**Hand-over note after the customer visit**

The customer builds overlay measuring machines for 300 mm wafers and needs to know where the wafer stage is. They want an open optical linear encoder: a slotted reading head that straddles their glass scale without touching it, and a small amplifier box on a cable. They need 300 sets a year.

**Scale (theirs).** Glass, 2 mm thick, with 20 µm pitch lines on its lower face. That face stands 10.2 mm above the head's pad, within 0.2 mm, and the fitter may shim the head. The free edge runs 11.4 mm in front of the head's bolt line. The main track fills the first 4 mm from that edge, and the zero mark is centred 5 mm in. The scale runs right through the head, with at least 0.3 mm of air everywhere.

**Setting.** The pad may stand up to 1° askew to the scale. The fitter must match the reading to it and lock it with the head bolted down, working from the side away from the scale.

**Head.** Two ISO 4762 M4 screws, 20 mm apart along the travel. Room, without the cable: 35 mm along the travel, 28 mm across, 27 mm high.

**Box.** Two ISO 4762 M6 screws at opposite corners, 32 by 64 mm apart. Room: 48 × 100 × 28 mm, with those screws but without plug and cable. It must open for trimming while bolted down.

**Cable.** At least 150 mm free between the two. A 20 N tug along it must not reach the wires' joints.

**Mass.** 180 g at most for the set.

**Controller.** Round 12-way plug with an M15 × 1 coupling ring. It supplies 5 V ± 5%, 200 mA at most, and wants sine, cosine, two count signals and a zero pulse, each as a pair.

**Surroundings.** 10 to 40 °C, in filtered air below the wafer, beside linear motors. Surfaces are wiped with isopropanol and must shed nothing.

**Maker.** A small precision machine shop with an electronics bench. It has no dies for metal, and one fitter does all the optical setting.

---

**What the scale dictates**

The lines are 20 µm apart and I may not touch the glass, so I cross the gap with light. An 850 nm LED images such lines again at pitch²/wavelength = 0.02²/0.00085 = 0.47 mm. I put an index grating of the same pitch there, under the scale, with photodiodes below it and the LED and a collimating lens above. The LED needs a small window. With a lens of 4.8 mm focal length, a 0.05 mm source blurs the image by 0.05/4.8 × 0.47 = 0.005 mm, a quarter of a pitch. A plain 0.3 mm die would blur it by 0.029 mm, more than a whole pitch.

The grating's face lies 9.4 mm above the pad, so the scale belongs at 9.87 mm. The customer's 10.0 to 10.4 mm leaves a shim of 0.13 to 0.53 mm under the head.

Yaw is the touchy adjustment. Over 2 mm along the lines, 0.57° of error adds up to one whole pitch. The head therefore needs a real adjustment and a lock that doesn't disturb it.

**Turning the reading without moving the head**

The simplest way is to open up the bolt holes and twist the whole head. But the bolts sit only 20 mm apart, and 0.05 mm of drag as the second is tightened turns the head by 0.14°. So I split the head: a block that stays bolted to the pad, and a yoke that turns in it on an upright 6 mm pin.

The yoke's lug sits in a pocket of the block. A wave washer above it, 20 N at 0.5 mm, keeps it on the pocket's lower face, so turning doesn't change the reading gap. An M3 screw pushes the lower jaw 5.5 mm to one side of the pin, and a spring pushes the upper jaw 11 mm to the other side. The spring has 0.6 mm wire, 3 active coils and a rate of about 6.4 N/mm. Squeezed by 2.1 mm it gives 13 N, and 10 to 17 N over the swing. Spring and screw both press the pin toward the scale, and the lock screw pushes it the same way, so locking doesn't throw the pin across its 0.03 mm of play. The lock screw has a brass tip to spare the pin. Both setting screws take their key from the back.

The jaws stand 0.7 mm in front of the block. Their ends meet it just over 2.7°, which is the stop; I count on 2.7°.

Pin, optical axis and the middle between the bolts share one plane across the travel. Even warming therefore grows the head equally to both sides of the reading.

**Yoke in one piece**

Two jaws screwed together would be easier to mill. But 0.02 mm of lift under a 12 mm joint tilts the beam by 0.1°, and across the gap that moves the reading by 0.8 µm. I make jaws, web and lug from one piece of 6061 and accept the awkward access: the grating's seat, 7.2 × 6.23 mm, is milled through the lens's hole in the upper jaw, and the grating goes in the same way.

The slot is 5 mm high. The web behind it is 3.2 mm thick and ends 0.7 mm short of the scale's edge. I keep it to 11 mm of the 29 mm jaw. At full length its corner would come 0.67 mm closer at 2.7° and leave 0.03 mm, too little. The short web leaves 0.4 mm.

The lens cell is focused by its M9 × 0.5 thread. The LED's board can shift 0.25 mm each way under its two screws before they are tightened. The detector board is bonded in from below. Stainless sheet, 0.5 mm thick, closes both jaws.

**Box around two bolts it must not trap**

The lid has to come off with the M6 screws in place, so it is cut away at those two corners and has four M2.5 screws of its own. A plain rectangular seal clear of the cut-outs would limit a full-width cavity to about 49 mm of length, and the amplifier board, with its trimmers, takes 55.2 mm. I let the groove wind round the bolts instead, which gives 65 mm. A 1.2 mm cord in a 0.9 mm groove is squeezed by a quarter, and the lid seats metal to metal.

The case is 40 × 72 × 19 mm with 3 mm side walls. It holds about 20 cm³ of metal: 55 g in aluminium, but 160 g in stainless, nearly the whole allowance. Plastic would need a separate screen against the motors. So case and lid are milled 6061, nickel plated. The board lies on ledges 4.5 mm above the floor, and the wires loop in that space, long enough for the board to be held above the case while it is plugged and soldered.

**Cable**

The photodiodes give only microamps, so the cable is screened: nine cores, 4.6 mm across, 180 mm from gland seal to head. No plug passes the gland's 5.2 mm bore, so the cores are soldered at both ends. At the head the braid is soldered into a brass ferrule, and a set screw's 1 mm dog point stands in the ferrule's groove. At 20 N the groove's side sees 20/(1 × 0.425) = 47 MPa, which is light for brass.

**Making it at 300 a year**

Case, lid, block and yoke are milled, so inside corners carry cutter radii. The case's threads and the pivot bore are masked when coated. Pin and ferrule are turned. The covers are laser cut, and the lower one is folded. Seal and bush come from small rubber moulds. The grating is cut from glass sheet, with ground edges and a chromium pattern. I buy the receptacle, gland, lens with cell, thrust pad, washers, screws and cable.

**Order of assembly**

1. Bond thrust pad and grating into the yoke, and screw in the lens cell.
2. Fit ferrule, set screw and bush with the cable. Solder and bond the detector board, then solder the LED board and screw it down lightly.
3. Focus and centre on a master scale, lock both, and fit the covers.
4. Put the spring in the block, enter the lug with its washer, drop the pin in, then fit the screws and the label.
5. Fit receptacle and gland to the case, pass the cable through, wire the board and screw it down.
6. Trim, lay the seal and close the lid.

**Check against the brief**

- Air round the scale: met once the yoke is set, wherever the M4 screws stand in their holes. The least is 0.37 mm, over the lower jaw; the web keeps 0.3 mm even at full yaw on a pad that is 1° askew the other way. Bolted down 0.15 mm nearer the scale, as the holes allow, the head would keep only 0.15 mm there while the fitter swings the yoke. That misses the 0.3 mm and stays open: the web must be at least 0.15 mm thinner, or the customer must say whether less will do during setting. Set along the scale to within the grating's 0.6°, the web keeps 0.7 − 0.15 − 0.07 = 0.48 mm.
- Pad 1° askew: met. The grating can sit 0.6° off in its seat (0.03 mm over 3 mm of straight edge), and the M4 screws' play in their 4.3 mm holes can turn the block by 0.9° (0.3 mm over 20 mm). That leaves 2.7 − 0.6 − 0.9 = 1.2° for the pad. Holes of 4.5 mm would let the block turn by 1.4° and leave 0.7°; jaws only 0.5 mm off the block would stop at 1.9° and leave 0.4°.
- Setting and locking from the back, head bolted down: met for access. The lock's grip on a greased pin is to be tested.
- Head room: met, at 31.5 × 25.3 × 24.5 mm at full yaw with the thickest shim, in 35 × 28 × 27 mm.
- Box room: met, at 42.4 × 89 × 25 mm with the M6 heads, which stand 1.5 mm above the lid, in 48 × 100 × 28 mm.
- Bolt patterns and the M15 × 1 coupling: met, with holes at 20 mm and at 32 by 64 mm, and that thread on the receptacle.
- Opening while bolted down: met only with the M6 heads centred, which the lid clears by 0.2 mm. Hard over in their holes they take up all of that and touch the lid's edge. Before release its cut-outs must be widened and the seal groove moved in to stay covered, then tested with heads hard over.
- Free cable: met, about 175 mm for the 150 mm asked.
- 20 N tug: the ferrule's groove holds by calculation. Solder and gland grip are to be tested.
- Mass: met, under the 180 g limit at 156 g, of which case and lid are about 85 g.
- Supply: about 0.18 A (0.9 W at 5 V), to be tested, as are the five signals over 10 to 40 °C and beside the linear motors.
- Tracks: met in position, with the grating's fields centred 1 and 3 mm in from the scale's edge, and 5 mm for the zero mark.
- 300 sets a year: about six a week; the one fitter's optical setting is still to be timed.
- Wiping and shedding: to be tested. Housings and covers are nickel plated, anodised or stainless. The lid screws, their spring washers and the small screws in the jaws are bought in stainless, as isopropanol would take off the oil that keeps blackened steel from rusting.

I accept some weak spots. The yaw screw is coarse: 10° of key turns the yoke by 0.14°. Whether the reading can be matched that way is open; if not, the screw needs a finer thread. With the lock open, a sideways pull of about 7 N at the cable's end can lift the jaw off its screw. The lid overlaps the seal groove by only 0.25 mm beside the bolts. Unless the cable is unsoldered, head and box can only be exchanged as a pair, and the wiring is all handwork.

design.py (build123d, millimetres) builds the pieces and their assembly, and ends with product, the parts list, where each made piece names the folder of its shop programs. Its other words: bodies: what moves as one, the first standing still; joins: how the copies of a body hold; joints: a tree, each at 0 in the pose drawn; after: joints that move first; holds_by: the pair that keeps a setting, or hand, or load; stops: copies that meet at the end of a range; followers: pushed along until they touch; springs: their two ends; order: each copy with the way it comes from, and how far; show: about six seconds of the product at work; stands: false if it is held, hung or bolted down; mounted: what a wall, door or bench holds; part_of: the larger machine; yearly: how many are made in a year; spec: the ratings, loads, sizes and flows of such a product; harnesses: wires and cables with their ends, holds and runs, cut to length. Part 1 of 2:

FILE: design.py
"""Open optical linear encoder for a wafer stage: slotted reading head, cable and amplifier box."""

from math import cos, dist, radians, sin, tan

from build123d import *


# Amplifier case: origin in the middle of its underside, receptacle toward -y. Its rim is the same turned half round.
CASE_W, CASE_L, CASE_H, CASE_R = 40, 72, 19, 2
EDGE = 0.2  # broken edges
CASE_HOLE_D = 6.4  # ISO 273 fine, for ISO 4762 M6
CASE_HOLE = (-16, -32)
LID_SCREW_FRONT, LID_SCREW_BACK = (16.8, -32.8), (-16.8, -24)  # in a corner, and behind a mounting hole
SEAL_PATH = [(-18.5, -21), (-13.7, -21), (-13.7, -26.2), (-9.8, -26.2), (-9.8, -34), (13.7, -34), (13.7, -29.7), (18.5, -29.7)]
SEAL_R, SEAL_CORD = 1.8, 1.2
GROOVE_W, GROOVE_DEPTH = 1.5, 0.9  # squeezes the cord by a quarter
RIM = 1.5  # from the middle of the groove to the cavity
CAVITY_R, CAVITY_NOSE_R = 2.2, 1.4
FLOOR_Z, LEDGE_Z = 2, 6.5  # the plug and the service loops lie between floor and board
FRONT_LEDGE_Y, REAR_LEDGE_X = -12.5, 2  # under the board's screws
SIDE_LEDGE_X, SIDE_LEDGE_Y = 13.3, -20.5  # under its trimmers
PORT_Z = 10.5
GLAND_THREAD, GLAND_PITCH = 8, 1  # M8 x 1
PORT_D, PORT_FLATS, PORT_R = 10.2, 9.3, 1.6  # its two flats keep the receptacle from turning
LID_THREAD, LID_TAP_DEPTH, LID_DRILL_DEPTH = 2.5, 7, 8
LID_SINK_D = 3.3
BOARD_THREAD, BOARD_TAP_DEPTH, BOARD_DRILL_DEPTH = 2, 4.6, 5.2  # cut with a bottoming tap

# Lid
LID_T, LID_EDGE_R = 4.5, 1.5
NOTCH_X, NOTCH_Y, NOTCH_R, NOTCH_NOSE_R = -10.8, -26.8, 3.5, 1
SEAT_T, SEAT_R, SEAT_FILLET = 1.8, 3.4, 0.5  # sunken corners
LID_HOLE_D = 2.9
WASHER_D, WASHER_BORE, WASHER_T = 5.1, 2.6, 0.6  # split spring washers, drawn flat and closed
LID_SCREW, BOARD_SCREW = (8, 2.1, 5), (5, 1.6, 4)  # length, head height, head diameter

# Receptacle, 12 pins, coupling thread M15 x 1: origin on the case's face, mouth toward +z
SHELL_D, SHELL_BORE, SHELL_L, SHELL_PITCH = 15, 12.4, 7, 1
SHELL_TAIL, TAIL_THREAD, TAIL_PITCH, TAIL_FLATS = 5.5, 10, 0.75, 9.2  # M10 x 0.75
NUT_D, NUT_T, NUT_SLOT = 12.5, 2, (1.2, 1.5)  # slotted ring nut
SHELL_CHAMFER, THREAD_RUNOUT = 0.7, 1.5
EARS = (16, 5.5, 0.8)  # at its foot
GUIDE_D, GUIDE_BORE, GUIDE_L = 9.2, 7.8, 6.7
KEY_ANGLE, KEY_H, KEY_L = 73, 0.5, 1.5
KEYS = [(0, 2.4), (48, 1.3), (197, 1.5), (232, 1.3)]  # degrees from the master key, width
RING_Z, RING_T, INSERT_Z, SLEEVE_T = 2, 2.5, 2.5, 0.2
CONTACT_D, CONTACT_TIP, CONTACT_TAIL = 0.5, 4.8, 7
CUP_D, CUP_BORE = 0.8, 0.5  # solder cups
SHRINK_D, SHRINK_L = 1.2, 2.5  # clear sleeves on the cups, drawn only as far as they stay straight
CONTACT_RINGS = [(2.5, 9, 20), (1.1, 3, 0)]  # radius, count, degrees from the master key

# Cable and gland
CABLE_D = 4.6
GLAND_AF, GLAND_L, GLAND_NOSE_D, GLAND_NECK_D, GLAND_NECK_L = 12, 10, 8, 10.5, 0.8  # body and cap nut drawn as one
GLAND_BORE, GLAND_SEAL_D, GLAND_TAIL = 5.2, 6.4, 5
JACKET_IN = 1.5  # the jacket ends this far inside the case's face
TAG_D, TAG_T, TAG_W, TAG_L, TAG_EYE_D = 4.2, 0.3, 1.8, 2.7, 0.9  # the drain wire's solder tag, under the rear board screw
TAG_TURN, TAG_RISE = 230, 30  # its tail is bent up, clear of the tracks

# Amplifier board, in the case's x and y
BOARD_T, BOARD_R = 1.6, 2
BOARD_PATH = [(-16.4, -18.9), (-7.7, -18.9), (-7.7, -27.6), (16.4, -27.6)]
BOARD_SCREWS, BOARD_HOLE_D = [(-12.7, -15.6), (4.7, 24.6)], 2.2
LEAD_PITCH = 1.6
INPUT_PADS = [(-14 + k * LEAD_PITCH, 26.3) for k in range(9)]  # the cable's cores enter from below and are soldered on top
PASS_W, PASS_Y, PASS_R = 8, -22.9, 1  # the notch through which the receptacle's leads go under the board
SOCKET = (5.2, -15.5)  # for their plug, on the underside, mouth toward +y

# Mount block: origin in the middle of the labelled face's lower edge, jaws toward +y, cable toward +x
BLOCK_L, BLOCK_W, BLOCK_H = 30, 11.8, 24
BOLT_PITCH, BOLT_Y, BOLT_D, BOLT_HEAD_D, BOLT_HEAD_H = 20, 5, 4.3, 8, 4.5  # ISO 273 fine, for ISO 4762 M4
MOUTH = 0.4  # chamfer of the holes
PIVOT_Y, PIVOT_D, PIVOT_PLAY = 7.5, 6, 0.03
REAMED_Z, BORE_END_D, PIVOT_FOOT, PIVOT_LEAD = 1.5, 5.8, 1, 0.6  # the pin's tapered foot stands on the bore's floor
VENT_D = 1.5
SET_THREAD, SCREW_Z, ADJUST_X = 3, 3, 5.5  # lock and adjust screws, M3
ADJUST_L, LOCK_L, PIN_SCREW_L = 8, 4, 4
POINT_CHAMFER = 0.12  # of a set screw, as a share of its diameter
OVAL_R, BRASS_TIP = 2.5, (2, 0.6)  # points of the adjust screw and the lock screw
ACCESS_D, ACCESS_DEPTH = 3.2, 4
POCKET_L, POCKET_H, POCKET_R, POCKET_Y = 13, 13, 1.8, 1.1  # takes the yoke's lug
WAVE_D, WAVE_BORE, WAVE_H, WAVE_FREE = 9.3, 6.3, 0.5, 0.7  # presses the lug on the pocket's lower face with 20 N
SPRING_D, SPRING_WIRE, SPRING_COILS, SPRING_FREE = 4.5, 0.6, 3, 6.6  # 10 to 17 N over the swing
SPRING_X, SPRING_Z, SPRING_HOLE_D, SPRING_SEAT_Y = -11, 16.4, 4.7, 8  # it presses on the upper jaw
LABEL_D, LABEL_T = 8.5, 0.1
MID_Z = BLOCK_H / 2

# Yoke, in the block's frame
JAW_L, JAW_W, JAW_H, SLOT, GAP = 29, 12, 8, 5, 0.7
JAW_BACK = BLOCK_W + GAP
JAW_Y = JAW_BACK + JAW_W / 2
SLOT_Z = MID_Z - SLOT / 2
YOKE_BOTTOM, YOKE_TOP = SLOT_Z - JAW_H, SLOT_Z + SLOT + JAW_H
LUG_L, LUG_H, LUG_Y, LUG_Z = 9, POCKET_H - WAVE_H, 1.5, MID_Z - POCKET_H / 2
WEB_L, WEB_T, WEB_R = 11, 3.2, 2.1  # joins the jaws behind the scale's edge
PAD_D, PAD_T, PAD_SEAT_D, PAD_Z = 2.5, 1, 2.55, 3.7  # under the adjust screw, clear of the cover's rebate
FLAT_DEPTH, FLAT_L = 1, 5  # on the pivot pin
COVER_T, REBATE_W, COVER_W = 0.5, 11, 10.8
RECESS_DEPTH, RECESS_TOP, RECESS_R, FLAP_PLAY = 1, SLOT_Z - 0.5, 2, 0.25  # for the lower cover's flap
BEND_PLAY = 0.35  # for sizes that pass through its bend
FLAP_W, FLAP_TOP = REBATE_W - 2 * FLAP_PLAY, RECESS_TOP - BEND_PLAY
TAB_Z, TAB_H, TAB_SPAN = YOKE_BOTTOM + 2.2, 0.8, JAW_W - 0.2
TAB_NOTCH_H = TAB_H + 2 * BEND_PLAY
COVER_SCREW_X, COVER_THREAD, COVER_HEAD_D, COVER_HEAD_H = -9.6, 2, 3.5, 0.8  # JCIS 10-70 type 3
COVER_SINK_D, COVER_HOLE_D, JAW_SINK_D = 3.6, 2.9, 2.7
COVER_SCREW_L, COVER_TAP_DEPTH, COVER_DRILL_DEPTH = 4, 4.5, 5.5
BUSH_D, BUSH_T, BUSH_R = 7.5, 1.3, 0.6
BUSH_GRIP = 0.1  # a side, on the jacket
CABLE_Z = (YOKE_BOTTOM + COVER_T + SLOT_Z) / 2

# Inside the jaws: LED and lens above the slot
# The machine's scale runs 0.47 over the grating, where 850 nm light images its 20 um lines; a shim under the block sets this
AXIS_Y, ROOM_R = JAW_BACK + 6.5, 1.6  # the optical axis; the scale's edge runs 2.6 behind it
CARD_W, CARD_T, CARD_PITCH = 7.6, 0.8, 1.4  # emitter and detector boards

# Upper jaw: the lens is focused by screwing its cell, and the LED is centred by shifting its board under two screws
CELL_THREAD, CELL_PITCH, CELL_L, CELL_Z, CELL_SLOT = 9, 0.5, 4, SLOT_Z + SLOT + 0.1, (0.8, 0.6)  # M9 x 0.5
CELL_CLEAR_D, CELL_TAP_Z, CELL_DRILL_Z = 9.1, SLOT_Z + SLOT - 2 * CELL_PITCH, SLOT_Z + 0.5
LENS_D, LENS_RIM, LENS_CAP_D, LENS_CAP, LENS_SEAT_D, BEAM_D = 7, 1, 6.2, 1.6, 7.04, 6.4
LENS_Z = CELL_Z + LENS_CAP + 0.1
BACK_FOCUS, LED_DIE, LED_HOLE = 3.3, 0.6, (2.4, 1.6)  # the die hangs in a hole of its board, this far over the lower face
EMITTER_Z = LENS_Z + LENS_RIM + BACK_FOCUS - LED_DIE  # the board's lower face
EMITTER_L, EMITTER_SHIFT = 19, 0.25
EMITTER_SCREWS, EMITTER_THREAD, EMITTER_TAP_DEPTH, EMITTER_DRILL_DEPTH = [(-6.8, 0), (6.8, 0)], 2, 3.6, 4.2
EMITTER_SCREW = (3.5, 0.8, 3.5)  # length, head height, head diameter
LEAD_X, LEAD_Y, LEAD_HOLE_D, BAY_D, BAY_OFFSET = -4, JAW_BACK + 1.8, 1.6, 3, 0.6  # the LED's two cores rise through the web
EMITTER_PADS = [(3, -2.7 + k * CARD_PITCH) for k in range(2)]  # far from that hole: the cores lie flat and follow the shifted board

GLASS, GLASS_T, GLASS_R, GLASS_PLAY = (7, 6.2), 1.1, 2, (0.2, 0.03)  # its unground corners stay clear of the seat's
GLASS_Z = SLOT_Z - 0.1 - GLASS_T  # its chromium face lies just under the jaw's
WINDOW_L, DIE_ROOM_W, DIE_ROOM_Z, DIE_ROOM_ENDS = 5.2, 6.6, GLASS_Z - 0.8, (-6.8, 7)
DETECTOR_L, DETECTOR_X, DETECTOR_PLAY, DETECTOR_Z = 11.4, -1.5, 0.1, DIE_ROOM_Z - 1.1  # the board's upper face
DETECTOR_PADS = [(-4.7 - k % 2 * CARD_PITCH, (k - 3) * CARD_PITCH / 2) for k in range(7)]
#: opposite phases lie crosswise, so that yaw and focus leave the quadrature alone; the zero mark has the outer track
COLUMN, ROWS = 1.7, (-1.6, 0.4, 2.4)
FIELDS = {"A": (-COLUMN, ROWS[0]), "B": (COLUMN, ROWS[0]), "AN": (COLUMN, ROWS[1]), "BN": (-COLUMN, ROWS[1]), "Z": (0, ROWS[2])}

# Cable's end: the braid is folded back and soldered in the ferrule's barrel, and a dog point in the collar's groove takes the pull
CABLE_BORE, SPIGOT_L, FERRULE_D = 6, 1, 5.95
BARREL_BORE, BARREL_L, BARREL_EDGE, COLLAR_BORE, COLLAR_L = 5.2, 4.5, 0.1, 3, 2.5
COLLAR_SINK_D = 4  # the cores leave the collar over a chamfer
NECK_D, NECK_L, NECK_Z = 5.1, 1.2, 1.3  # the groove
FERRULE_THREAD, FERRULE_SCREW_L, DOG_POINT = 2, 3, (1, 0.6)
FERRULE_L = COLLAR_L + BARREL_L
FERRULE_X = JAW_L / 2 - SPIGOT_L - FERRULE_L  # the bore's floor

HEAD_TURN, HEAD_LEAN = 32, 6.5
HEAD = Pos(67, 1, BLOCK_L / 2 * sin(radians(HEAD_LEAN))) * Rot(Z=HEAD_TURN) * Rot(Y=-HEAD_LEAN)

PITCH = {2: 0.4, 2.5: 0.45, 3: 0.5}  # ISO coarse threads
ON_FLOOR = (Align.CENTER, Align.CENTER, Align.MIN)


def both_ends(points):
    """The points, and the same turned half round the case's middle."""
    return [*points, *((-x, -y) for x, y in points)]


CASE_HOLES = both_ends([CASE_HOLE])
LID_SCREWS = both_ends([LID_SCREW_FRONT, LID_SCREW_BACK])
BAY = (LEAD_X, LEAD_Y + BAY_OFFSET)
TAG_EYE = Pos(TAG_D / 2, 0) * Rot(Y=-TAG_RISE) * Pos(TAG_L - TAG_W / 2, 0)
BOLTS = [(side * BOLT_PITCH / 2, BOLT_Y) for side in (-1, 1)]
CAVITY_PATH = [(x + (RIM if x < 0 else -RIM), y + RIM) for x, y in SEAL_PATH]
END_WALL = CASE_L / 2 + min(y for _, y in CAVITY_PATH)
CONTACTS = [(r * cos(a), r * sin(a)) for r, count, first in CONTACT_RINGS for a in (radians(KEY_ANGLE + first + 360 * k / count) for k in range(count))]


def rounded(corners, left_r, right_r):
    """An anticlockwise outline, with one radius where it turns left and another where it turns right."""
    points = [Vector(c) for c in corners]
    turns = [(b - a).cross(c - b).Z for a, b, c in zip(points[-1:] + points, points, points[1:] + points[:1])]
    with BuildSketch(mode=Mode.PRIVATE) as outline:
        Polygon(*corners, align=None)
        for point, turn in zip(points, turns):
            fillet(outline.vertices().sort_by_distance(point)[0], left_r if turn > 0 else right_r)
    return outline.face()


def panel(length, width, r):
    with BuildSketch(mode=Mode.PRIVATE) as outline:
        RectangleRounded(length, width, r)
    return outline.face()


def seal_line():
    return rounded(both_ends(SEAL_PATH), SEAL_R, SEAL_R)


def cavity():
    return rounded(both_ends(CAVITY_PATH), CAVITY_R, CAVITY_NOSE_R)


def cavity_floor():
    """The cavity less the board's ledges."""
    front, rear = CAVITY_PATH, both_ends(CAVITY_PATH)[len(CAVITY_PATH):]
    front_ledge = [(front[0][0], FRONT_LEDGE_Y), (front[4][0], FRONT_LEDGE_Y)]
    side_ledge = [(front[-1][0], SIDE_LEDGE_Y), (SIDE_LEDGE_X, SIDE_LEDGE_Y), (SIDE_LEDGE_X, rear[0][1])]
    rear_ledge = [(REAR_LEDGE_X, rear[0][1]), (REAR_LEDGE_X, rear[4][1])]
    return rounded(front_ledge + front[4:] + side_ledge + rear_ledge + rear[5:], CAVITY_R, CAVITY_NOSE_R)


def port():
    """The receptacle's hole, on the inside of the wall."""
    with BuildSketch(mode=Mode.PRIVATE) as hole:
        Circle(PORT_D / 2)
        Rectangle(2 * PORT_D, PORT_FLATS, mode=Mode.INTERSECT)
        fillet([v for v in hole.vertices() if abs(v.Y) > 1], PORT_R)
    return Plane.XZ.offset(CASE_L / 2 - END_WALL) * Pos(0, PORT_Z) * hole.face()


def lid_outline():
    x, y = CASE_W / 2, CASE_L / 2
    with BuildSketch(mode=Mode.PRIVATE) as outline:
        Polygon(*both_ends([(-x, NOTCH_Y), (NOTCH_X, NOTCH_Y), (NOTCH_X, -y), (x, -y)]), align=None)
        for corner, r in [((-x, NOTCH_Y), CASE_R), ((NOTCH_X, NOTCH_Y), NOTCH_R), ((NOTCH_X, -y), NOTCH_NOSE_R), ((x, -y), CASE_R)]:
            fillet([outline.vertices().sort_by_distance(p)[0] for p in both_ends([corner])], r)
    return outline.face()


def lid_seats():
    """The sunken corners round the lid's screws, running out over its edge."""
    size = 6 * SEAT_R
    reach = size / 2 - SEAT_R
    (fx, fy), (bx, by) = LID_SCREW_FRONT, LID_SCREW_BACK
    with BuildSketch(mode=Mode.PRIVATE) as seats:
        with Locations(*both_ends([(fx + reach, fy - reach), (bx - reach, by - reach)])):
            RectangleRounded(size, size, SEAT_R)
    return seats.faces()


def turned(*profile):
    """A solid of (radius, z) points turned about z."""
    with BuildPart(mode=Mode.PRIVATE) as solid:
        with BuildSketch(Plane.XZ):
            Polygon(*profile, align=None)
        revolve()
    return solid.part


def sleeve(outside, bore, length):
    with BuildPart() as tube:
        Cylinder(outside / 2, length, align=ON_FLOOR)
        Hole(bore / 2)
    return tube.part


def tapped_hole(d, tapped, deep):
    """The room of a blind tapped hole under z = 0, with the drill's point."""
    core = (d - PITCH[d]) / 2
    return turned((0, 0), (d / 2, 0), (d / 2, -tapped), (core, -tapped), (core, -deep), (0, -deep - 0.6 * core))


def make_case():
    with BuildPart() as case:
        with BuildSketch():
            RectangleRounded(CASE_W, CASE_L, CASE_R)
        extrude(amount=CASE_H)
        with Locations(*CASE_HOLES):
            Hole(CASE_HOLE_D / 2)
        chamfer(case.edges().filter_by(Plane.XY), EDGE)
        extrude(Pos(Z=LEDGE_Z) * cavity(), CASE_H, (0, 0, 1), mode=Mode.SUBTRACT)
        extrude(Pos(Z=FLOOR_Z) * cavity_floor(), CASE_H, (0, 0, 1), mode=Mode.SUBTRACT)
        with BuildSketch(Plane.XY.offset(CASE_H)):
            add(offset(seal_line(), GROOVE_W / 2, mode=Mode.PRIVATE))
            add(offset(seal_line(), -GROOVE_W / 2, mode=Mode.PRIVATE), mode=Mode.SUBTRACT)
        extrude(amount=-GROOVE_DEPTH, mode=Mode.SUBTRACT)
        for z, places, d, tapped, deep in [(CASE_H, LID_SCREWS, LID_THREAD, LID_TAP_DEPTH, LID_DRILL_DEPTH), (LEDGE_Z, BOARD_SCREWS, BOARD_THREAD, BOARD_TAP_DEPTH, BOARD_DRILL_DEPTH)]:
            with Locations(*[(x, y, z) for x, y in places]):
                add(tapped_hole(d, tapped, deep), mode=Mode.SUBTRACT)
        with Locations(*[(x, y, CASE_H) for x, y in LID_SCREWS]):
            CounterSinkHole(LID_THREAD / 2, LID_SINK_D / 2, 1, 90)
        extrude(port(), END_WALL, (0, -1, 0), mode=Mode.SUBTRACT)
        with Locations(Pos(0, CASE_L / 2, PORT_Z) * Rot(X=-90)):
            Hole(GLAND_THREAD / 2, END_WALL)
    return case.part


def make_lid():
    with BuildPart() as lid:
        with BuildSketch():
            RectangleRounded(CASE_W, CASE_L, CASE_R)
        extrude(amount=LID_T)
        fillet(lid.edges().group_by(Axis.Z)[-1], LID_EDGE_R)
        extrude(lid_outline(), LID_T, (0, 0, 1), mode=Mode.INTERSECT)
        with BuildPart(mode=Mode.SUBTRACT) as seats:
            extrude([Pos(Z=SEAT_T) * seat for seat in lid_seats()], LID_T, (0, 0, 1))
            fillet(seats.edges().group_by(Axis.Z)[0], SEAT_FILLET)
        with Locations(*LID_SCREWS):
            Hole(LID_HOLE_D / 2)
    return lid.part


def make_lid_seal():
    """Moulded to the groove's shape."""
    path = seal_line().outer_wire()
    with BuildPart() as seal:
        with BuildSketch(Plane(path @ 0, z_dir=path % 0)):
            Circle(SEAL_CORD / 2)
        sweep(path=path)
    return seal.part


def make_amplifier_board():
    with BuildPart() as board:
        extrude(rounded(both_ends(BOARD_PATH), BOARD_R, BOARD_R / 2), BOARD_T, (0, 0, 1))
        with Locations((0, PASS_Y)):
            Box(PASS_W, PASS_W, BOARD_T, align=(Align.CENTER, Align.MAX, Align.MIN), mode=Mode.SUBTRACT)
        fillet(board.edges().filter_by(Axis.Z).filter_by_position(Axis.X, -PASS_W / 2, PASS_W / 2), PASS_R)
        with Locations(*BOARD_SCREWS):
            Hole(BOARD_HOLE_D / 2)
    return board.part


def make_receptacle_shell():
    with BuildPart() as shell:
        Cylinder(SHELL_D / 2, SHELL_L, align=ON_FLOOR)
        chamfer(shell.edges().sort_by(Axis.Z)[-1], SHELL_CHAMFER)
        with BuildSketch(Plane.XZ):  # the coupling thread, as rings
            with Locations(*[(SHELL_D / 2, THREAD_RUNOUT + k * SHELL_PITCH) for k in range(SHELL_L - 2)]):
                RegularPolygon(0.5 * SHELL_PITCH, 3, rotation=180)
        revolve(mode=Mode.SUBTRACT)
        Box(*EARS, align=ON_FLOOR)
        with BuildSketch():
            Circle(TAIL_THREAD / 2)
            Rectangle(2 * TAIL_THREAD, TAIL_FLATS, mode=Mode.INTERSECT)
        extrude(amount=-SHELL_TAIL)
        with Locations((0, 0, RING_Z)):
            Cylinder(SHELL_BORE / 2, SHELL_L, align=ON_FLOOR, mode=Mode.SUBTRACT)
        Cylinder(GUIDE_D / 2, GUIDE_L, align=ON_FLOOR)
        for angle, width in KEYS:
            with Locations(Pos(Z=RING_Z + RING_T) * Rot(Z=KEY_ANGLE + angle)):
                Box(GUIDE_D / 2 + KEY_H, width, KEY_L, align=(Align.MIN, Align.CENTER, Align.MIN))
        Hole(GUIDE_BORE / 2)
    return shell.part


def make_receptacle_nut():
    with BuildPart() as nut:
        Cylinder(NUT_D / 2, NUT_T, align=ON_FLOOR)
        Hole(TAIL_THREAD / 2)
        with PolarLocations(NUT_D / 2, 4):
            Box(*NUT_SLOT, NUT_T, align=ON_FLOOR, mode=Mode.SUBTRACT)
    return nut.part


def make_receptacle_ring():
    return sleeve(SHELL_BORE, GUIDE_D, RING_T)


def make_receptacle_insert():
    with BuildPart() as insert:
        with Locations((0, 0, -SHELL_TAIL)):
            Cylinder(GUIDE_BORE / 2, SHELL_TAIL + GUIDE_L - SLEEVE_T, align=ON_FLOOR)
        with Locations((0, 0, INSERT_Z)):
            Cylinder(GUIDE_BORE / 2 - SLEEVE_T, GUIDE_L, align=ON_FLOOR, mode=Mode.SUBTRACT)
        with Locations(*CONTACTS):
            Hole(CONTACT_D / 2)
    return insert.part


def make_receptacle_contact():
    with BuildPart() as contact:
        with Locations((0, 0, -CONTACT_TAIL)):
            Cylinder(CONTACT_D / 2, CONTACT_TAIL + CONTACT_TIP, align=ON_FLOOR)
        fillet(contact.edges().sort_by(Axis.Z)[-1], 0.4 * CONTACT_D)
        with Locations((0, 0, -CONTACT_TAIL)):
            Cylinder(CUP_D / 2, CONTACT_TAIL - SHELL_TAIL, align=ON_FLOOR)
            Cylinder(CUP_BORE / 2, 2 * CUP_BORE, align=ON_FLOOR, mode=Mode.SUBTRACT)
    return contact.part


def make_contact_sleeve():
    return sleeve(SHRINK_D, CUP_D, SHRINK_L)


def make_shield_tag():
    with BuildPart() as tag:
        with BuildSketch():
            Circle(TAG_D / 2)
            Rectangle(TAG_D / 2, TAG_W, align=(Align.MIN, Align.CENTER))
            Circle(BOARD_HOLE_D / 2, mode=Mode.SUBTRACT)
        extrude(amount=TAG_T)
        with BuildSketch(Plane(TAG_EYE)):
            Circle(TAG_W / 2)
            Rectangle(TAG_L - TAG_W / 2, TAG_W, align=(Align.MAX, Align.CENTER))
            Circle(TAG_EYE_D / 2, mode=Mode.SUBTRACT)
        extrude(amount=TAG_T)
    return tag.part


def make_cable_gland():
    corner, flat, nose = GLAND_AF / 2 / cos(radians(30)), GLAND_AF / 2, GLAND_NOSE_D / 2
    with BuildPart() as gland:
        with BuildSketch(Plane.XY.offset(GLAND_NECK_L)):
            RegularPolygon(corner, 6)
        extrude(amount=GLAND_L - GLAND_NECK_L)
        add(turned((0, GLAND_NECK_L), (flat, GLAND_NECK_L), (corner, GLAND_NECK_L + 0.5), (corner, GLAND_L - corner + nose), (nose, GLAND_L), (0, GLAND_L)), mode=Mode.INTERSECT)
        Cylinder(GLAND_NECK_D / 2, GLAND_NECK_L, align=ON_FLOOR)
        with Locations((0, 0, -GLAND_TAIL)):
            Cylinder(GLAND_THREAD / 2, GLAND_TAIL, align=ON_FLOOR)
        Hole(GLAND_BORE / 2)
        with Locations((0, 0, GLAND_L)):
            Hole(GLAND_SEAL_D / 2, GLAND_L - GLAND_NECK_L)
    return gland.part


def make_gland_seal():
    # Drawn as the cap nut has squeezed it on the cable
    return sleeve(GLAND_SEAL_D, CABLE_D, GLAND_L - GLAND_NECK_L)


def block_pocket():
    """The floor of the pocket that takes the lug."""
    return Plane.XZ.offset(-POCKET_Y) * Pos(0, MID_Z) * panel(POCKET_L, POCKET_H, POCKET_R)


def make_mount_block():
    with BuildPart() as block:
        Box(BLOCK_L, BLOCK_W, BLOCK_H, align=(Align.CENTER, Align.MIN, Align.MIN))
        extrude(block_pocket(), BLOCK_W, (0, 1, 0), mode=Mode.SUBTRACT)
        with Locations(Plane.XY.offset(BLOCK_H)):
            with Locations(*BOLTS):
                CounterBoreHole(BOLT_D / 2, BOLT_HEAD_D / 2, BOLT_HEAD_H)
            with Locations((0, PIVOT_Y)):
                CounterSinkHole(PIVOT_D / 2, PIVOT_D / 2 + EDGE, BLOCK_H - REAMED_Z, 90)
                Hole(BORE_END_D / 2, BLOCK_H - PIVOT_FOOT)
        with Locations(*[Pos(*bolt) * Rot(X=180) for bolt in BOLTS]):
            CounterSinkHole(BOLT_D / 2, BOLT_D / 2 + MOUTH, 1, 90)
        with Locations(Pos(0, PIVOT_Y) * Rot(X=180)):
            CounterSinkHole(VENT_D / 2, VENT_D / 2 + EDGE, REAMED_Z, 90)
        with Locations(Plane.XZ):
            with Locations((0, SCREW_Z)):
                CounterSinkHole(SET_THREAD / 2, SET_THREAD / 2 + MOUTH, PIVOT_Y, 90)
            with Locations((ADJUST_X, SCREW_Z)):
                CounterSinkHole(ACCESS_D / 2, SET_THREAD / 2 + MOUTH, ACCESS_DEPTH, 90)
                Hole(SET_THREAD / 2, BLOCK_W)
            with Locations((0, MID_Z)):
                Hole(ACCESS_D / 2, POCKET_Y)
        with BuildSketch(Plane.XZ.offset(-SPRING_SEAT_Y)), Locations((SPRING_X, SPRING_Z)):
            Circle(SPRING_HOLE_D / 2)
        extrude(amount=-BLOCK_W, mode=Mode.SUBTRACT)
    return block.part


def jaw_room(z, length, width, x=0):
    """The floor of a pocket in a jaw."""
    return Pos(x, AXIS_Y, z) * panel(length, width, ROOM_R)


def upper_room():
    play = 2 * EMITTER_SHIFT + 0.1
    return jaw_room(EMITTER_Z, EMITTER_L + play, CARD_W + play)


def glass_seat():
    return jaw_room(GLASS_Z, *(size + play for size, play in zip(GLASS, GLASS_PLAY)))


def lower_rooms():
    """For the board, and the window under the grating."""
    left, right = DIE_ROOM_ENDS
    return [jaw_room(DETECTOR_Z, DETECTOR_L + 2 * DETECTOR_PLAY, CARD_W + 2 * DETECTOR_PLAY, DETECTOR_X),
            jaw_room(DIE_ROOM_Z, right - left, DIE_ROOM_W, (left + right) / 2),
            jaw_room(GLASS_Z, WINDOW_L, GLASS[1])]


def slot_ends():
    """Where the slot runs through to the jaws' back, on both sides of the web."""
    return [Plane.XZ.offset(-JAW_BACK) * Pos(side * (WEB_L + JAW_L / 2) / 2, MID_Z) * panel(JAW_L / 2, SLOT, WEB_R) for side in (-1, 1)]


def flap_recess():
    """The floor of the recess in the lower jaw's end, open downward."""
    floor = Plane.YZ.offset(RECESS_DEPTH - JAW_L / 2)
    return floor * Pos(JAW_Y, RECESS_TOP - JAW_W / 2) * panel(REBATE_W, JAW_W, RECESS_R)


def make_yoke():
    with BuildPart() as yoke:
        with Locations((0, LUG_Y, LUG_Z)):
            Box(LUG_L, JAW_BACK - LUG_Y, LUG_H, align=(Align.CENTER, Align.MIN, Align.MIN))
        chamfer(yoke.edges().group_by(Axis.Y)[0], MOUTH)
        with Locations((0, JAW_Y, YOKE_BOTTOM), (0, JAW_Y, YOKE_TOP - JAW_H)):
            Box(JAW_L, JAW_W, JAW_H, align=ON_FLOOR)
        with Locations((0, JAW_BACK + WEB_T / 2, MID_Z)):
            Box(JAW_L, WEB_T, SLOT)
        extrude(slot_ends(), WEB_T, (0, 1, 0), mode=Mode.SUBTRACT)
        with Locations((0, PIVOT_Y)):
            Hole(PIVOT_D / 2)
        with Locations((0, JAW_Y, YOKE_BOTTOM), (0, JAW_Y, YOKE_TOP - COVER_T)):
            Box(JAW_L, REBATE_W, COVER_T, align=ON_FLOOR, mode=Mode.SUBTRACT)
        # Upper jaw: emitter board and lens; the grating's seat is milled through the lens's hole
        extrude(upper_room(), JAW_H, (0, 0, 1), mode=Mode.SUBTRACT)
        with Locations((0, AXIS_Y, YOKE_TOP)):
            for d, z in [(CELL_CLEAR_D, EMITTER_Z), (CELL_THREAD, CELL_TAP_Z), (CELL_THREAD - CELL_PITCH, CELL_DRILL_Z)]:
                Hole(d / 2, YOKE_TOP - z)
        extrude(glass_seat(), SLOT, (0, 0, 1), mode=Mode.SUBTRACT)
        with Locations(*[(x, AXIS_Y + y, EMITTER_Z) for x, y in EMITTER_SCREWS]):
            add(tapped_hole(EMITTER_THREAD, EMITTER_TAP_DEPTH, EMITTER_DRILL_DEPTH), mode=Mode.SUBTRACT)
        # From jaw to jaw: the hole for the LED's cores, with a bay at each end
        with Locations((LEAD_X, LEAD_Y)):
            Hole(LEAD_HOLE_D / 2)
        with Locations(*[(*BAY, z) for z in (EMITTER_Z, DETECTOR_Z - JAW_H)]):
            Cylinder(BAY_D / 2, JAW_H, align=ON_FLOOR, mode=Mode.SUBTRACT)
        # Lower jaw: detector board, cover and cable
        extrude(lower_rooms(), JAW_H, (0, 0, -1), mode=Mode.SUBTRACT)
        extrude(flap_recess(), RECESS_DEPTH, (-1, 0, 0), mode=Mode.SUBTRACT)
        with Locations((-JAW_L / 2, JAW_Y, TAB_Z)):
            Box(2 * RECESS_DEPTH, JAW_W, TAB_NOTCH_H, mode=Mode.SUBTRACT)
        with Locations(Pos(COVER_SCREW_X, JAW_Y, YOKE_BOTTOM + COVER_T) * Rot(X=180)):
            add(tapped_hole(COVER_THREAD, COVER_TAP_DEPTH, COVER_DRILL_DEPTH), mode=Mode.SUBTRACT)
            CounterSinkHole(COVER_THREAD / 2, JAW_SINK_D / 2, COVER_TAP_DEPTH, 90)
        with BuildSketch(Plane.YZ.offset(JAW_L / 2)), Locations((JAW_Y, CABLE_Z)):
            Circle(CABLE_BORE / 2)
        extrude(amount=FERRULE_X - JAW_L / 2, mode=Mode.SUBTRACT)
        # Holes from the back
        with Locations(Plane.XZ.offset(-JAW_BACK)):
            with Locations((ADJUST_X, PAD_Z)):
                Hole(PAD_SEAT_D / 2, PAD_T)
            with Locations((FERRULE_X + NECK_Z, CABLE_Z)):
                Hole(FERRULE_THREAD / 2, JAW_W / 2)
        with Locations(Plane.XZ.offset(-LUG_Y)), Locations((0, MID_Z)):
            Hole(SET_THREAD / 2, PIVOT_Y - LUG_Y)
    return yoke.part


def make_pivot_pin():
    with BuildPart() as pin:
        Cylinder((PIVOT_D - PIVOT_PLAY) / 2, BLOCK_H - PIVOT_FOOT, align=ON_FLOOR)
        chamfer(pin.edges().sort_by(Axis.Z)[0], PIVOT_LEAD)
        chamfer(pin.edges().sort_by(Axis.Z)[-1], EDGE)
        with Locations((0, FLAT_DEPTH - PIVOT_D / 2, MID_Z - PIVOT_FOOT)):
            Box(PIVOT_D, PIVOT_D, FLAT_L, align=(Align.CENTER, Align.MAX, Align.CENTER), mode=Mode.SUBTRACT)
    return pin.part


def make_return_spring():
    # Drawn as the room that its coils fill when fitted
    return sleeve(SPRING_D, SPRING_D - 2 * SPRING_WIRE, JAW_BACK - SPRING_SEAT_Y)


def make_wave_washer():
    # Drawn as the room that its waves fill when fitted
    return sleeve(WAVE_D, WAVE_BORE, WAVE_H)


def make_thrust_pad():
    with BuildPart() as pad:
        Cylinder(PAD_D / 2, PAD_T, align=ON_FLOOR)
    return pad.part


def make_label():
    with BuildPart() as label:
        Cylinder(LABEL_D / 2, LABEL_T, align=ON_FLOOR)
    return label.part


def make_upper_cover():
    with BuildPart() as cover:
        Box(JAW_L, COVER_W, COVER_T, align=ON_FLOOR)
    return cover.part


def make_lower_cover():
    """Origin in the middle of its underside; the flap stands at -x, and its two tabs hook into the jaw."""
    with BuildPart() as cover:
        Box(JAW_L, FLAP_W, COVER_T, align=ON_FLOOR)
        with BuildSketch(Plane.YZ.offset(-JAW_L / 2)) as flap:
            Rectangle(FLAP_W, FLAP_TOP - YOKE_BOTTOM, align=(Align.CENTER, Align.MIN))
            fillet(flap.vertices().group_by(Axis.Y)[-1], RECESS_R - FLAP_PLAY)
            with Locations((0, TAB_Z - YOKE_BOTTOM)):
                Rectangle(TAB_SPAN, TAB_H)
        extrude(amount=COVER_T)
        for inset, r in [(COVER_T, COVER_T), (0, 2 * COVER_T)]:
            fillet(cover.edges().filter_by(Axis.Y).sort_by_distance((inset - JAW_L / 2, 0, inset))[0], r)
        with Locations(Pos(COVER_SCREW_X, 0) * Rot(X=180)):
            CounterSinkHole(COVER_HOLE_D / 2, COVER_SINK_D / 2, COVER_T, 90)
    return cover.part


def make_emitter_board():
    with BuildPart() as board:
        with BuildSketch():
            RectangleRounded(EMITTER_L, CARD_W, ROOM_R)
            SlotOverall(*LED_HOLE, rotation=90, mode=Mode.SUBTRACT)
        extrude(amount=CARD_T)
        with Locations(*EMITTER_SCREWS):
            Hole(EMITTER_THREAD / 2 + EMITTER_SHIFT)
    return board.part


def make_detector_board():
    """Origin on the optical axis."""
    with BuildPart() as board:
        with BuildSketch(), Locations((DETECTOR_X, 0)):
            RectangleRounded(DETECTOR_L, CARD_W, ROOM_R)
        extrude(amount=CARD_T)
    return board.part


def make_lens_cell():
    """A flat key turns it by the two notches that face the slot."""
    with BuildPart() as cell:
        Cylinder(CELL_THREAD / 2, CELL_L, align=ON_FLOOR)
        with Locations((0, 0, CELL_L)):
            CounterBoreHole(BEAM_D / 2, LENS_SEAT_D / 2, CELL_Z + CELL_L - LENS_Z)
        Box(CELL_THREAD, *CELL_SLOT, align=ON_FLOOR, mode=Mode.SUBTRACT)
    return cell.part


def make_lens():
    with BuildPart() as lens:
        with BuildSketch(Plane.XZ):
            with BuildLine():
                Polyline((0, -LENS_CAP), (0, LENS_RIM), (LENS_D / 2, LENS_RIM), (LENS_D / 2, 0), (LENS_CAP_D / 2, 0))
                TangentArc((0, -LENS_CAP), (LENS_CAP_D / 2, 0), tangent=(1, 0))
            make_face()
        revolve()
    return lens.part


def make_index_grating():
    # Its upper face carries the fields, etched in chromium; their 10 um lines are not drawn
    with BuildPart() as grating:
        with BuildSketch():
            RectangleRounded(*GLASS, GLASS_R)
        extrude(amount=GLASS_T)
    return grating.part


def make_cable_ferrule():
    with BuildPart() as ferrule:
        Cylinder(FERRULE_D / 2, FERRULE_L, align=ON_FLOOR)
        chamfer(ferrule.edges().sort_by(Axis.Z)[0], EDGE)
        chamfer(ferrule.edges().sort_by(Axis.Z)[-1], BARREL_EDGE)
        with Locations((0, 0, FERRULE_L)):
            CounterBoreHole(COLLAR_BORE / 2, BARREL_BORE / 2, BARREL_L)
        with Locations(Rot(X=180)):
            CounterSinkHole(COLLAR_BORE / 2, COLLAR_SINK_D / 2, COLLAR_L, 90)
        with BuildSketch(Plane.XZ), Locations((NECK_D / 2, NECK_Z)):
            Rectangle(FERRULE_D, NECK_L, align=(Align.MIN, Align.CENTER))
        revolve(mode=Mode.SUBTRACT)
    return ferrule.part


def make_cable_bush():
    with BuildPart() as bush:
        Cylinder(BUSH_D / 2, BUSH_T, align=ON_FLOOR)
        fillet(bush.edges().sort_by(Axis.Z)[-1], BUSH_R)
        with Locations((0, 0, -SPIGOT_L)):
            Cylinder(CABLE_BORE / 2, SPIGOT_L, align=ON_FLOOR)
        Hole(CABLE_D / 2 - BUSH_GRIP)
    return bush.part


def cross_recess(size):
    """The room of a cross recess under z = 0."""
    with BuildPart(mode=Mode.PRIVATE) as recess:
        with BuildSketch():
            Rectangle(size, size / 4)
            Rectangle(size / 4, size)
        extrude(amount=-size / 2)
        add(turned((0, 0), (0.55 * size, 0), (size / 5, -size / 2), (0, -size / 2)), mode=Mode.INTERSECT)
    return recess.part


def make_pan_screw(d, length, head_h, head_d):
    """ISO 7045, or JCIS 10-70."""
    with BuildPart() as screw:
        Cylinder(head_d / 2, head_h, align=ON_FLOOR)
        fillet(screw.edges().sort_by(Axis.Z)[-1], 0.55 * head_h)
        with Locations((0, 0, -length)):
            Cylinder(d / 2, length, align=ON_FLOOR)
        with Locations((0, 0, head_h)):
            add(cross_recess(d), mode=Mode.SUBTRACT)
    return screw.part


def make_cover_screw():
    """JCIS 10-70 countersunk M2."""
    head, shank = COVER_HEAD_D / 2, COVER_THREAD / 2
    with BuildPart() as screw:
        add(turned((0, 0), (head, 0), (head, head - shank - COVER_HEAD_H), (shank, -COVER_HEAD_H), (shank, -COVER_SCREW_L), (0, -COVER_SCREW_L)))
        add(cross_recess(COVER_THREAD), mode=Mode.SUBTRACT)
    return screw.part


def make_set_screw(d, length):
    """ISO 4026."""
    with BuildPart() as screw:
        Cylinder(d / 2, length, align=(Align.CENTER, Align.CENTER, Align.MAX))
        chamfer(screw.edges().sort_by(Axis.Z)[0], POINT_CHAMFER * d)
        with BuildSketch():
            RegularPolygon(d / 4, 6, major_radius=False)
        extrude(amount=-d / 2, mode=Mode.SUBTRACT)
    return screw.part


def make_tipped_screw(d, length, tip_d, tip_l):
    """A set screw that ends in a dog point or a brass tip."""
    with BuildPart() as screw:
        add(make_set_screw(d, length - tip_l))
        with Locations((0, 0, -length)):
            Cylinder(tip_d / 2, tip_l, align=ON_FLOOR)
    return screw.part


def make_adjust_screw():
    """A set screw with an oval point."""
    with BuildPart() as screw:
        with Locations((0, 0, OVAL_R - ADJUST_L)):
            Sphere(OVAL_R)
            Cylinder(OVAL_R, ADJUST_L, align=ON_FLOOR)
        add(make_set_screw(SET_THREAD, ADJUST_L), mode=Mode.INTERSECT)
    return screw.part


RECEPTACLE = Pos(0, -CASE_L / 2, PORT_Z) * Rot(X=90)
GLAND = Pos(0, CASE_L / 2, PORT_Z) * Rot(X=-90)
BOARD_TOP = LEDGE_Z + BOARD_T
TAG = Pos(*BOARD_SCREWS[1], BOARD_TOP) * Rot(Z=TAG_TURN)
DETECTOR = HEAD * Pos(0, AXIS_Y, DETECTOR_Z - CARD_T)
EMITTER = HEAD * Pos(0, AXIS_Y, EMITTER_Z)
BUSH = HEAD * Pos(JAW_L / 2, JAW_Y, CABLE_Z) * Rot(Y=90)


def facing(x, y, z):
    """A place in the head whose z points out of the labelled face."""
    return HEAD * Pos(x, y, z) * Rot(X=90)

if __name__ == "__main__":
    lid_screw, board_screw = make_pan_screw(LID_THREAD, *LID_SCREW), make_pan_screw(BOARD_THREAD, *BOARD_SCREW)
    washer, contact = sleeve(WASHER_D, WASHER_BORE, WASHER_T), make_receptacle_contact()
    emitter_screw, contact_sleeve = make_pan_screw(EMITTER_THREAD, *EMITTER_SCREW), make_contact_sleeve()
    assembly = Compound(children=[
        Location() * make_case(),  # Case-1
        Pos(Z=CASE_H) * make_lid(),  # Lid-1
        Pos(Z=CASE_H - GROOVE_DEPTH + SEAL_CORD / 2) * make_lid_seal(),  # Lid seal-1
        *[Pos(x, y, CASE_H + SEAT_T) * washer for x, y in LID_SCREWS],  # Spring washer
        *[Pos(x, y, CASE_H + SEAT_T + WASHER_T) * lid_screw for x, y in LID_SCREWS],  # Lid screw
        Pos(Z=LEDGE_Z) * make_amplifier_board(),  # Amplifier board-1
        TAG * make_shield_tag(),  # Shield tag-1
        *[Pos(x, y, BOARD_TOP + lift) * board_screw for (x, y), lift in zip(BOARD_SCREWS, (0, TAG_T))],  # Board screw
        RECEPTACLE * make_receptacle_shell(),  # Receptacle shell-1
        RECEPTACLE * Pos(Z=RING_Z) * make_receptacle_ring(),  # Receptacle ring-1
        RECEPTACLE * make_receptacle_insert(),  # Receptacle insert-1
        *[RECEPTACLE * Pos(x, y) * contact for x, y in CONTACTS],  # Receptacle contact
        *[RECEPTACLE * Pos(x, y, -SHELL_TAIL - SHRINK_L) * contact_sleeve for x, y in CONTACTS],  # Contact sleeve
        RECEPTACLE * Pos(Z=-END_WALL - NUT_T) * make_receptacle_nut(),  # Receptacle nut-1
        GLAND * make_cable_gland(),  # Cable gland-1
        GLAND * Pos(Z=GLAND_NECK_L) * make_gland_seal(),  # Gland seal-1
        HEAD * make_mount_block(),  # Mount block-1
        HEAD * make_yoke(),  # Yoke-1
        HEAD * Pos(0, PIVOT_Y, PIVOT_FOOT) * make_pivot_pin(),  # Pivot pin-1
        HEAD * Pos(0, PIVOT_Y, LUG_Z + LUG_H) * make_wave_washer(),  # Wave washer-1
        facing(0, PIVOT_Y - PIVOT_D / 2 + FLAT_DEPTH - PIN_SCREW_L, MID_Z) * make_set_screw(SET_THREAD, PIN_SCREW_L),  # Pin screw-1
        facing(0, PIVOT_Y - (PIVOT_D - PIVOT_PLAY) / 2 - LOCK_L, SCREW_Z) * make_tipped_screw(SET_THREAD, LOCK_L, *BRASS_TIP),  # Lock screw-1
        facing(ADJUST_X, JAW_BACK - ADJUST_L, SCREW_Z) * make_adjust_screw(),  # Adjust screw-1
        facing(ADJUST_X, JAW_BACK + PAD_T, PAD_Z) * make_thrust_pad(),  # Thrust pad-1
        facing(SPRING_X, JAW_BACK, SPRING_Z) * make_return_spring(),  # Return spring-1
        facing(0, 0, MID_Z) * make_label(),  # Label-1
        HEAD * Pos(0, AXIS_Y, LENS_Z) * make_lens(),  # Lens-1
        HEAD * Pos(0, AXIS_Y, CELL_Z) * make_lens_cell(),  # Lens cell-1
        EMITTER * make_emitter_board(),  # Emitter board-1
        *[EMITTER * Pos(x, y, CARD_T) * emitter_screw for x, y in EMITTER_SCREWS],  # Emitter screw
        HEAD * Pos(0, JAW_Y, YOKE_TOP - COVER_T) * make_upper_cover(),  # Upper cover-1
        DETECTOR * make_detector_board(),  # Detector board-1
        HEAD * Pos(0, AXIS_Y, GLASS_Z) * make_index_grating(),  # Index grating-1
        BUSH * Pos(Z=-SPIGOT_L - FERRULE_L) * make_cable_ferrule(),  # Cable ferrule-1
        facing(FERRULE_X + NECK_Z, JAW_Y - NECK_D / 2 - FERRULE_SCREW_L, CABLE_Z) * make_tipped_screw(FERRULE_THREAD, FERRULE_SCREW_L, *DOG_POINT),  # Ferrule screw-1
        BUSH * make_cable_bush(),  # Cable bush-1
        HEAD * Pos(0, JAW_Y, YOKE_BOTTOM) * make_lower_cover(),  # Lower cover-1
        HEAD * Pos(COVER_SCREW_X, JAW_Y, YOKE_BOTTOM) * Rot(X=180) * make_cover_screw(),  # Cover screw-1
    ])


def at(place, *point):
    """A point of a placed frame, in the product."""
    return list((place * Pos(*point)).position)


def way(place, *direction):
    """A direction of a placed frame, in the product."""
    return list(Vector(at(place, *direction)) - place.position)


UP, DOWN, REARWARD = (0, 0, 1), (0, 0, -1), (0, 1, 0)
ALONG, OUTWARD, UPWARD = way(HEAD, 1, 0, 0), way(HEAD, 0, -1, 0), way(HEAD, *UP)
INWARD, BACKWARD, DOWNWARD = way(HEAD, -1, 0, 0), way(HEAD, 0, 1, 0), way(HEAD, *DOWN)

# Wiring: net, colour and amps, from pin 1 on
LEADS = [("VIN", "red", 0.18), ("GND", "black", 0.18), ("SIN_OUT_P", "yellow", 0.005), ("SIN_OUT_N", "white", 0.005), ("COS_OUT_P", "grey", 0.005), ("COS_OUT_N", "pink", 0.005),
         ("A_P", "brown", 0.03), ("A_N", "blue", 0.03), ("B_P", "orange", 0.03), ("B_N", "green", 0.03), ("Z_P", "purple", 0.03), ("Z_N", "light blue", 0.03)]
DETECTOR_CORES = [("PD_A", "white", 5e-6), ("PD_B", "green", 5e-6), ("+5V", "red", 25e-6), ("GND", "black", 0), ("PD_BN", "yellow", 5e-6), ("PD_AN", "brown", 5e-6), ("PD_Z", "grey", 5e-6)]
LED_CORES = [("LED_A", "orange", 0.018), ("LED_K", "blue", 0.018)]
CORES = DETECTOR_CORES + LED_CORES
LEAD_WIRE, CORE_WIRE, DRAIN_WIRE = "AWG30 PTFE", "AWG32 PTFE", "AWG26"
CABLE_L, CABLE_LOOP = 180, [(0, 64, 22), (14, 88, 26), (44, 92, 3), (76, 72, 2.5), (85, 42, 2.5)]
# Two service loops lie apart under the amplifier board, so that it is plugged and soldered above the case
LOOP_Z = FLOOR_Z + 1.6
LEADS_L, LEADS_LOOP = 55, [(x, y, LOOP_Z) for x, y in [(-2, -21), (-5, -14), (-5, -4), (0, 1), (5, -4)]]
CORES_L, CORES_LOOP = 48, [(x, y, LOOP_Z) for x, y in [(-8, 22), (-11, 16), (-6, 10), (-1, 16), (0, 26)]]
MOUTH_L, DRAIN_L, TO_DETECTOR_L, TO_WEB_L, TO_LED_L = 3.9, 13, 18, 29, 8.7  # free lengths


def wires(size, rows, start, end, first=1):
    """A wire for each row, from the start's pins, counted from first, to the end's."""
    return [[net, f"{start}.{first + k}", f"{end}.{k + 1}", f"{size} {colour}", amps] for k, (net, colour, amps) in enumerate(rows)]


# The leads are soldered and sleeved on the bench; their crimps go into the JST SH housing once they have passed the port and the nut.
receptacle_leads = {
    "name": "Receptacle leads", "after": "Receptacle insert-1",
    "ends": {"cups": {"on": "Receptacle insert-1", "by": "solder", "at": at(RECEPTACLE, 0, 0, -CONTACT_TAIL), "out": REARWARD,
                      "pins": {str(pin): at(RECEPTACLE, *place, -CONTACT_TAIL) for pin, place in enumerate(CONTACTS, 1)}},
             "plug": {"board": "Amplifier board-1", "ref": "J1", "fitted_in_place": True}},
    "runs": [["cups", LEADS_L, (0, PASS_Y - 2.2, LEDGE_Z), *LEADS_LOOP, "plug"]],
    "wires": wires(LEAD_WIRE, LEADS, "cups", "plug"),
}
# One cable, soldered at both ends. It goes into the jaw with its ferrule, which takes the braid; its other end passes the gland bare, once the head is finished.
head_cable = {
    "name": "Head cable", "after": "Cable ferrule-1",
    "ends": {"head": {"on": "Yoke-1", "drawn": "Cable ferrule-1", "by": "strip", "at": at(BUSH, 0, 0, -SPIGOT_L - BARREL_L), "along": INWARD},
             "det": {"board": "Detector board-1", "ref": "J1", "out": DOWNWARD, "after": "Detector board-1"},
             "led": {"board": "Emitter board-1", "ref": "J1", "out": INWARD, "after": "Emitter board-1"},
             "box": {"on": "Case-1", "drawn": "Cable gland-1", "by": "strip", "at": at(GLAND, 0, 0, -JACKET_IN), "along": REARWARD, "fitted_in_place": True, "after": "Label-1"},
             "amp": {"board": "Amplifier board-1", "ref": "J2", "out": DOWN},
             "tag": {"on": "Shield tag-1", "by": "solder", "at": at(TAG * TAG_EYE, 0, 0, TAG_T), "out": (-1, 2, 1), "after": "Shield tag-1"}},
    "holds": {"bush": {"by": "Cable bush-1", "at": at(BUSH, 0, 0, 0), "along": INWARD, "after": "Cable bush-1"},
              "gland": {"by": "Gland seal-1", "at": at(GLAND, 0, 0, GLAND_L / 2), "along": REARWARD, "after": "Label-1"},
              # Neutral-cure, low-outgassing silicone beds the LED's cores at the top of their hole, and the cores and drain wire in the gland's mouth.
              "web": {"by": "glue", "on": "Yoke-1", "at": at(HEAD, LEAD_X, LEAD_Y, EMITTER_Z - 1.2), "along": UPWARD, "after": "Emitter screw-2"},
              "mouth": {"by": "glue", "on": "Cable gland-1", "at": at(GLAND, 0, 1.4, -GLAND_TAIL), "along": (0, 1, 1), "after": "Board screw-2"}},
    "runs": [["amp", CORES_L, *CORES_LOOP, "mouth", MOUTH_L, "box"],
             ["tag", DRAIN_L, "box"],
             ["box", JACKET_IN + GLAND_L / 2, "gland", CABLE_L, *CABLE_LOOP, "bush", SPIGOT_L + BARREL_L, "head"],
             ["head", TO_DETECTOR_L, at(DETECTOR, 0, 1, -1.8), "det"],
             ["head", TO_WEB_L, at(DETECTOR, 0, -2.5, -1.8), at(HEAD, LEAD_X, LEAD_Y, DETECTOR_Z), "web", TO_LED_L, at(EMITTER, -2.5, -3, CARD_T + 0.6), "led"]],
    "wires": [*wires(CORE_WIRE, [(net.replace("LED_A", "+5V>LED_A"), *rest) for net, *rest in CORES], "amp", "box"),
              ["SHIELD", "tag.1", f"box.{len(CORES) + 1}", f"{DRAIN_WIRE} PTFE black", 0],  # the drain wire in its sleeve
              *wires(CORE_WIRE, DETECTOR_CORES, "head", "det"),
              *wires(CORE_WIRE, LED_CORES, "head", "led", len(DETECTOR_CORES) + 1)],
    "cables": [{"kind": f"{len(CORES)}x{CORE_WIRE} screened cable", "d": CABLE_D, "from": "box", "to": "head",
                "cores": [[net, str(pin), str(pin), colour, amps] for pin, (net, colour, amps) in enumerate([*CORES, ("SHIELD", f"bare {DRAIN_WIRE}", 0)], 1)]}],
}

ALUMINIUM, STAINLESS = "aluminium 6061-T6", "stainless steel 304"
RECEPTACLE_NAME, GLAND_NAME = "round 12-pin panel receptacle, coupling M15 x 1, 2 A a pin", "cable gland M8 x 1 for 3 to 5 mm, nickel-plated brass"
LENS_NAME = "moulded aspheric collimator lens 7 mm, f 4.8, back focus 3.3, in a focusing cell M9 x 0.5"
RECEPTACLE_PARTS = ["Receptacle shell-1", "Receptacle ring-1", "Receptacle insert-1", *[f"Receptacle contact-{k + 1}" for k in range(len(CONTACTS))]]
CONTACT_SLEEVES = [f"Contact sleeve-{k + 1}" for k in range(len(CONTACTS))]
SWING = 2.7  # degrees each way until a jaw's end meets the block
LOCK_TURN = 180
ADJUST_TURN = int(ADJUST_X * tan(radians(SWING)) / PITCH[SET_THREAD] * 360)


def male(d, pitch, start, end):
    return {"male": True, "d": d, "pitch": pitch, "from": [0, 0, start], "to": [0, 0, end]}


product = {
    "name": "Wafer stage linear encoder: reading head and amplifier",
    "yearly": 300,
    "part_of": "wafer stage of a 300 mm overlay measuring machine",
    "pieces": {
        "Case": {"folder": "case", "material": ALUMINIUM, "finish": "nickel"},
        "Lid": {"folder": "lid", "material": ALUMINIUM, "finish": "nickel"},
        "Amplifier board": {"folder": "amplifier_board", "material": "FR4", "finish": "green plastic"},
        "Mount block": {"folder": "mount_block", "material": ALUMINIUM, "finish": "anodised aluminium"},
        "Yoke": {"folder": "yoke", "material": ALUMINIUM, "finish": "anodised aluminium"},
        "Pivot pin": {"folder": "pivot_pin", "material": "stainless steel 303", "finish": "stainless steel"},
        "Return spring": {"folder": "return_spring", "material": STAINLESS, "finish": "stainless steel"},
        "Label": {"folder": "label", "material": "PET", "finish": "white plastic"},
        "Emitter board": {"folder": "emitter_board", "material": "FR4", "finish": "green plastic"},
        "Upper cover": {"folder": "upper_cover", "material": STAINLESS, "finish": "stainless steel"},
        "Detector board": {"folder": "detector_board", "material": "FR4", "finish": "green plastic"},
        "Index grating": {"folder": "index_grating", "material": "soda-lime glass", "finish": "clear"},
        "Cable ferrule": {"folder": "cable_ferrule", "material": "brass C260", "finish": "brass"},
        "Cable bush": {"folder": "cable_bush", "material": "rubber CR", "finish": "black rubber"},
        "Lower cover": {"folder": "lower_cover", "material": STAINLESS, "finish": "stainless steel"},
        "Lid seal": {"folder": "lid_seal", "material": "rubber NBR", "finish": "black rubber"},
        "Lid screw": {"bought": f"ISO7045 M{LID_THREAD}x{LID_SCREW[0]}", "finish": "stainless steel"},
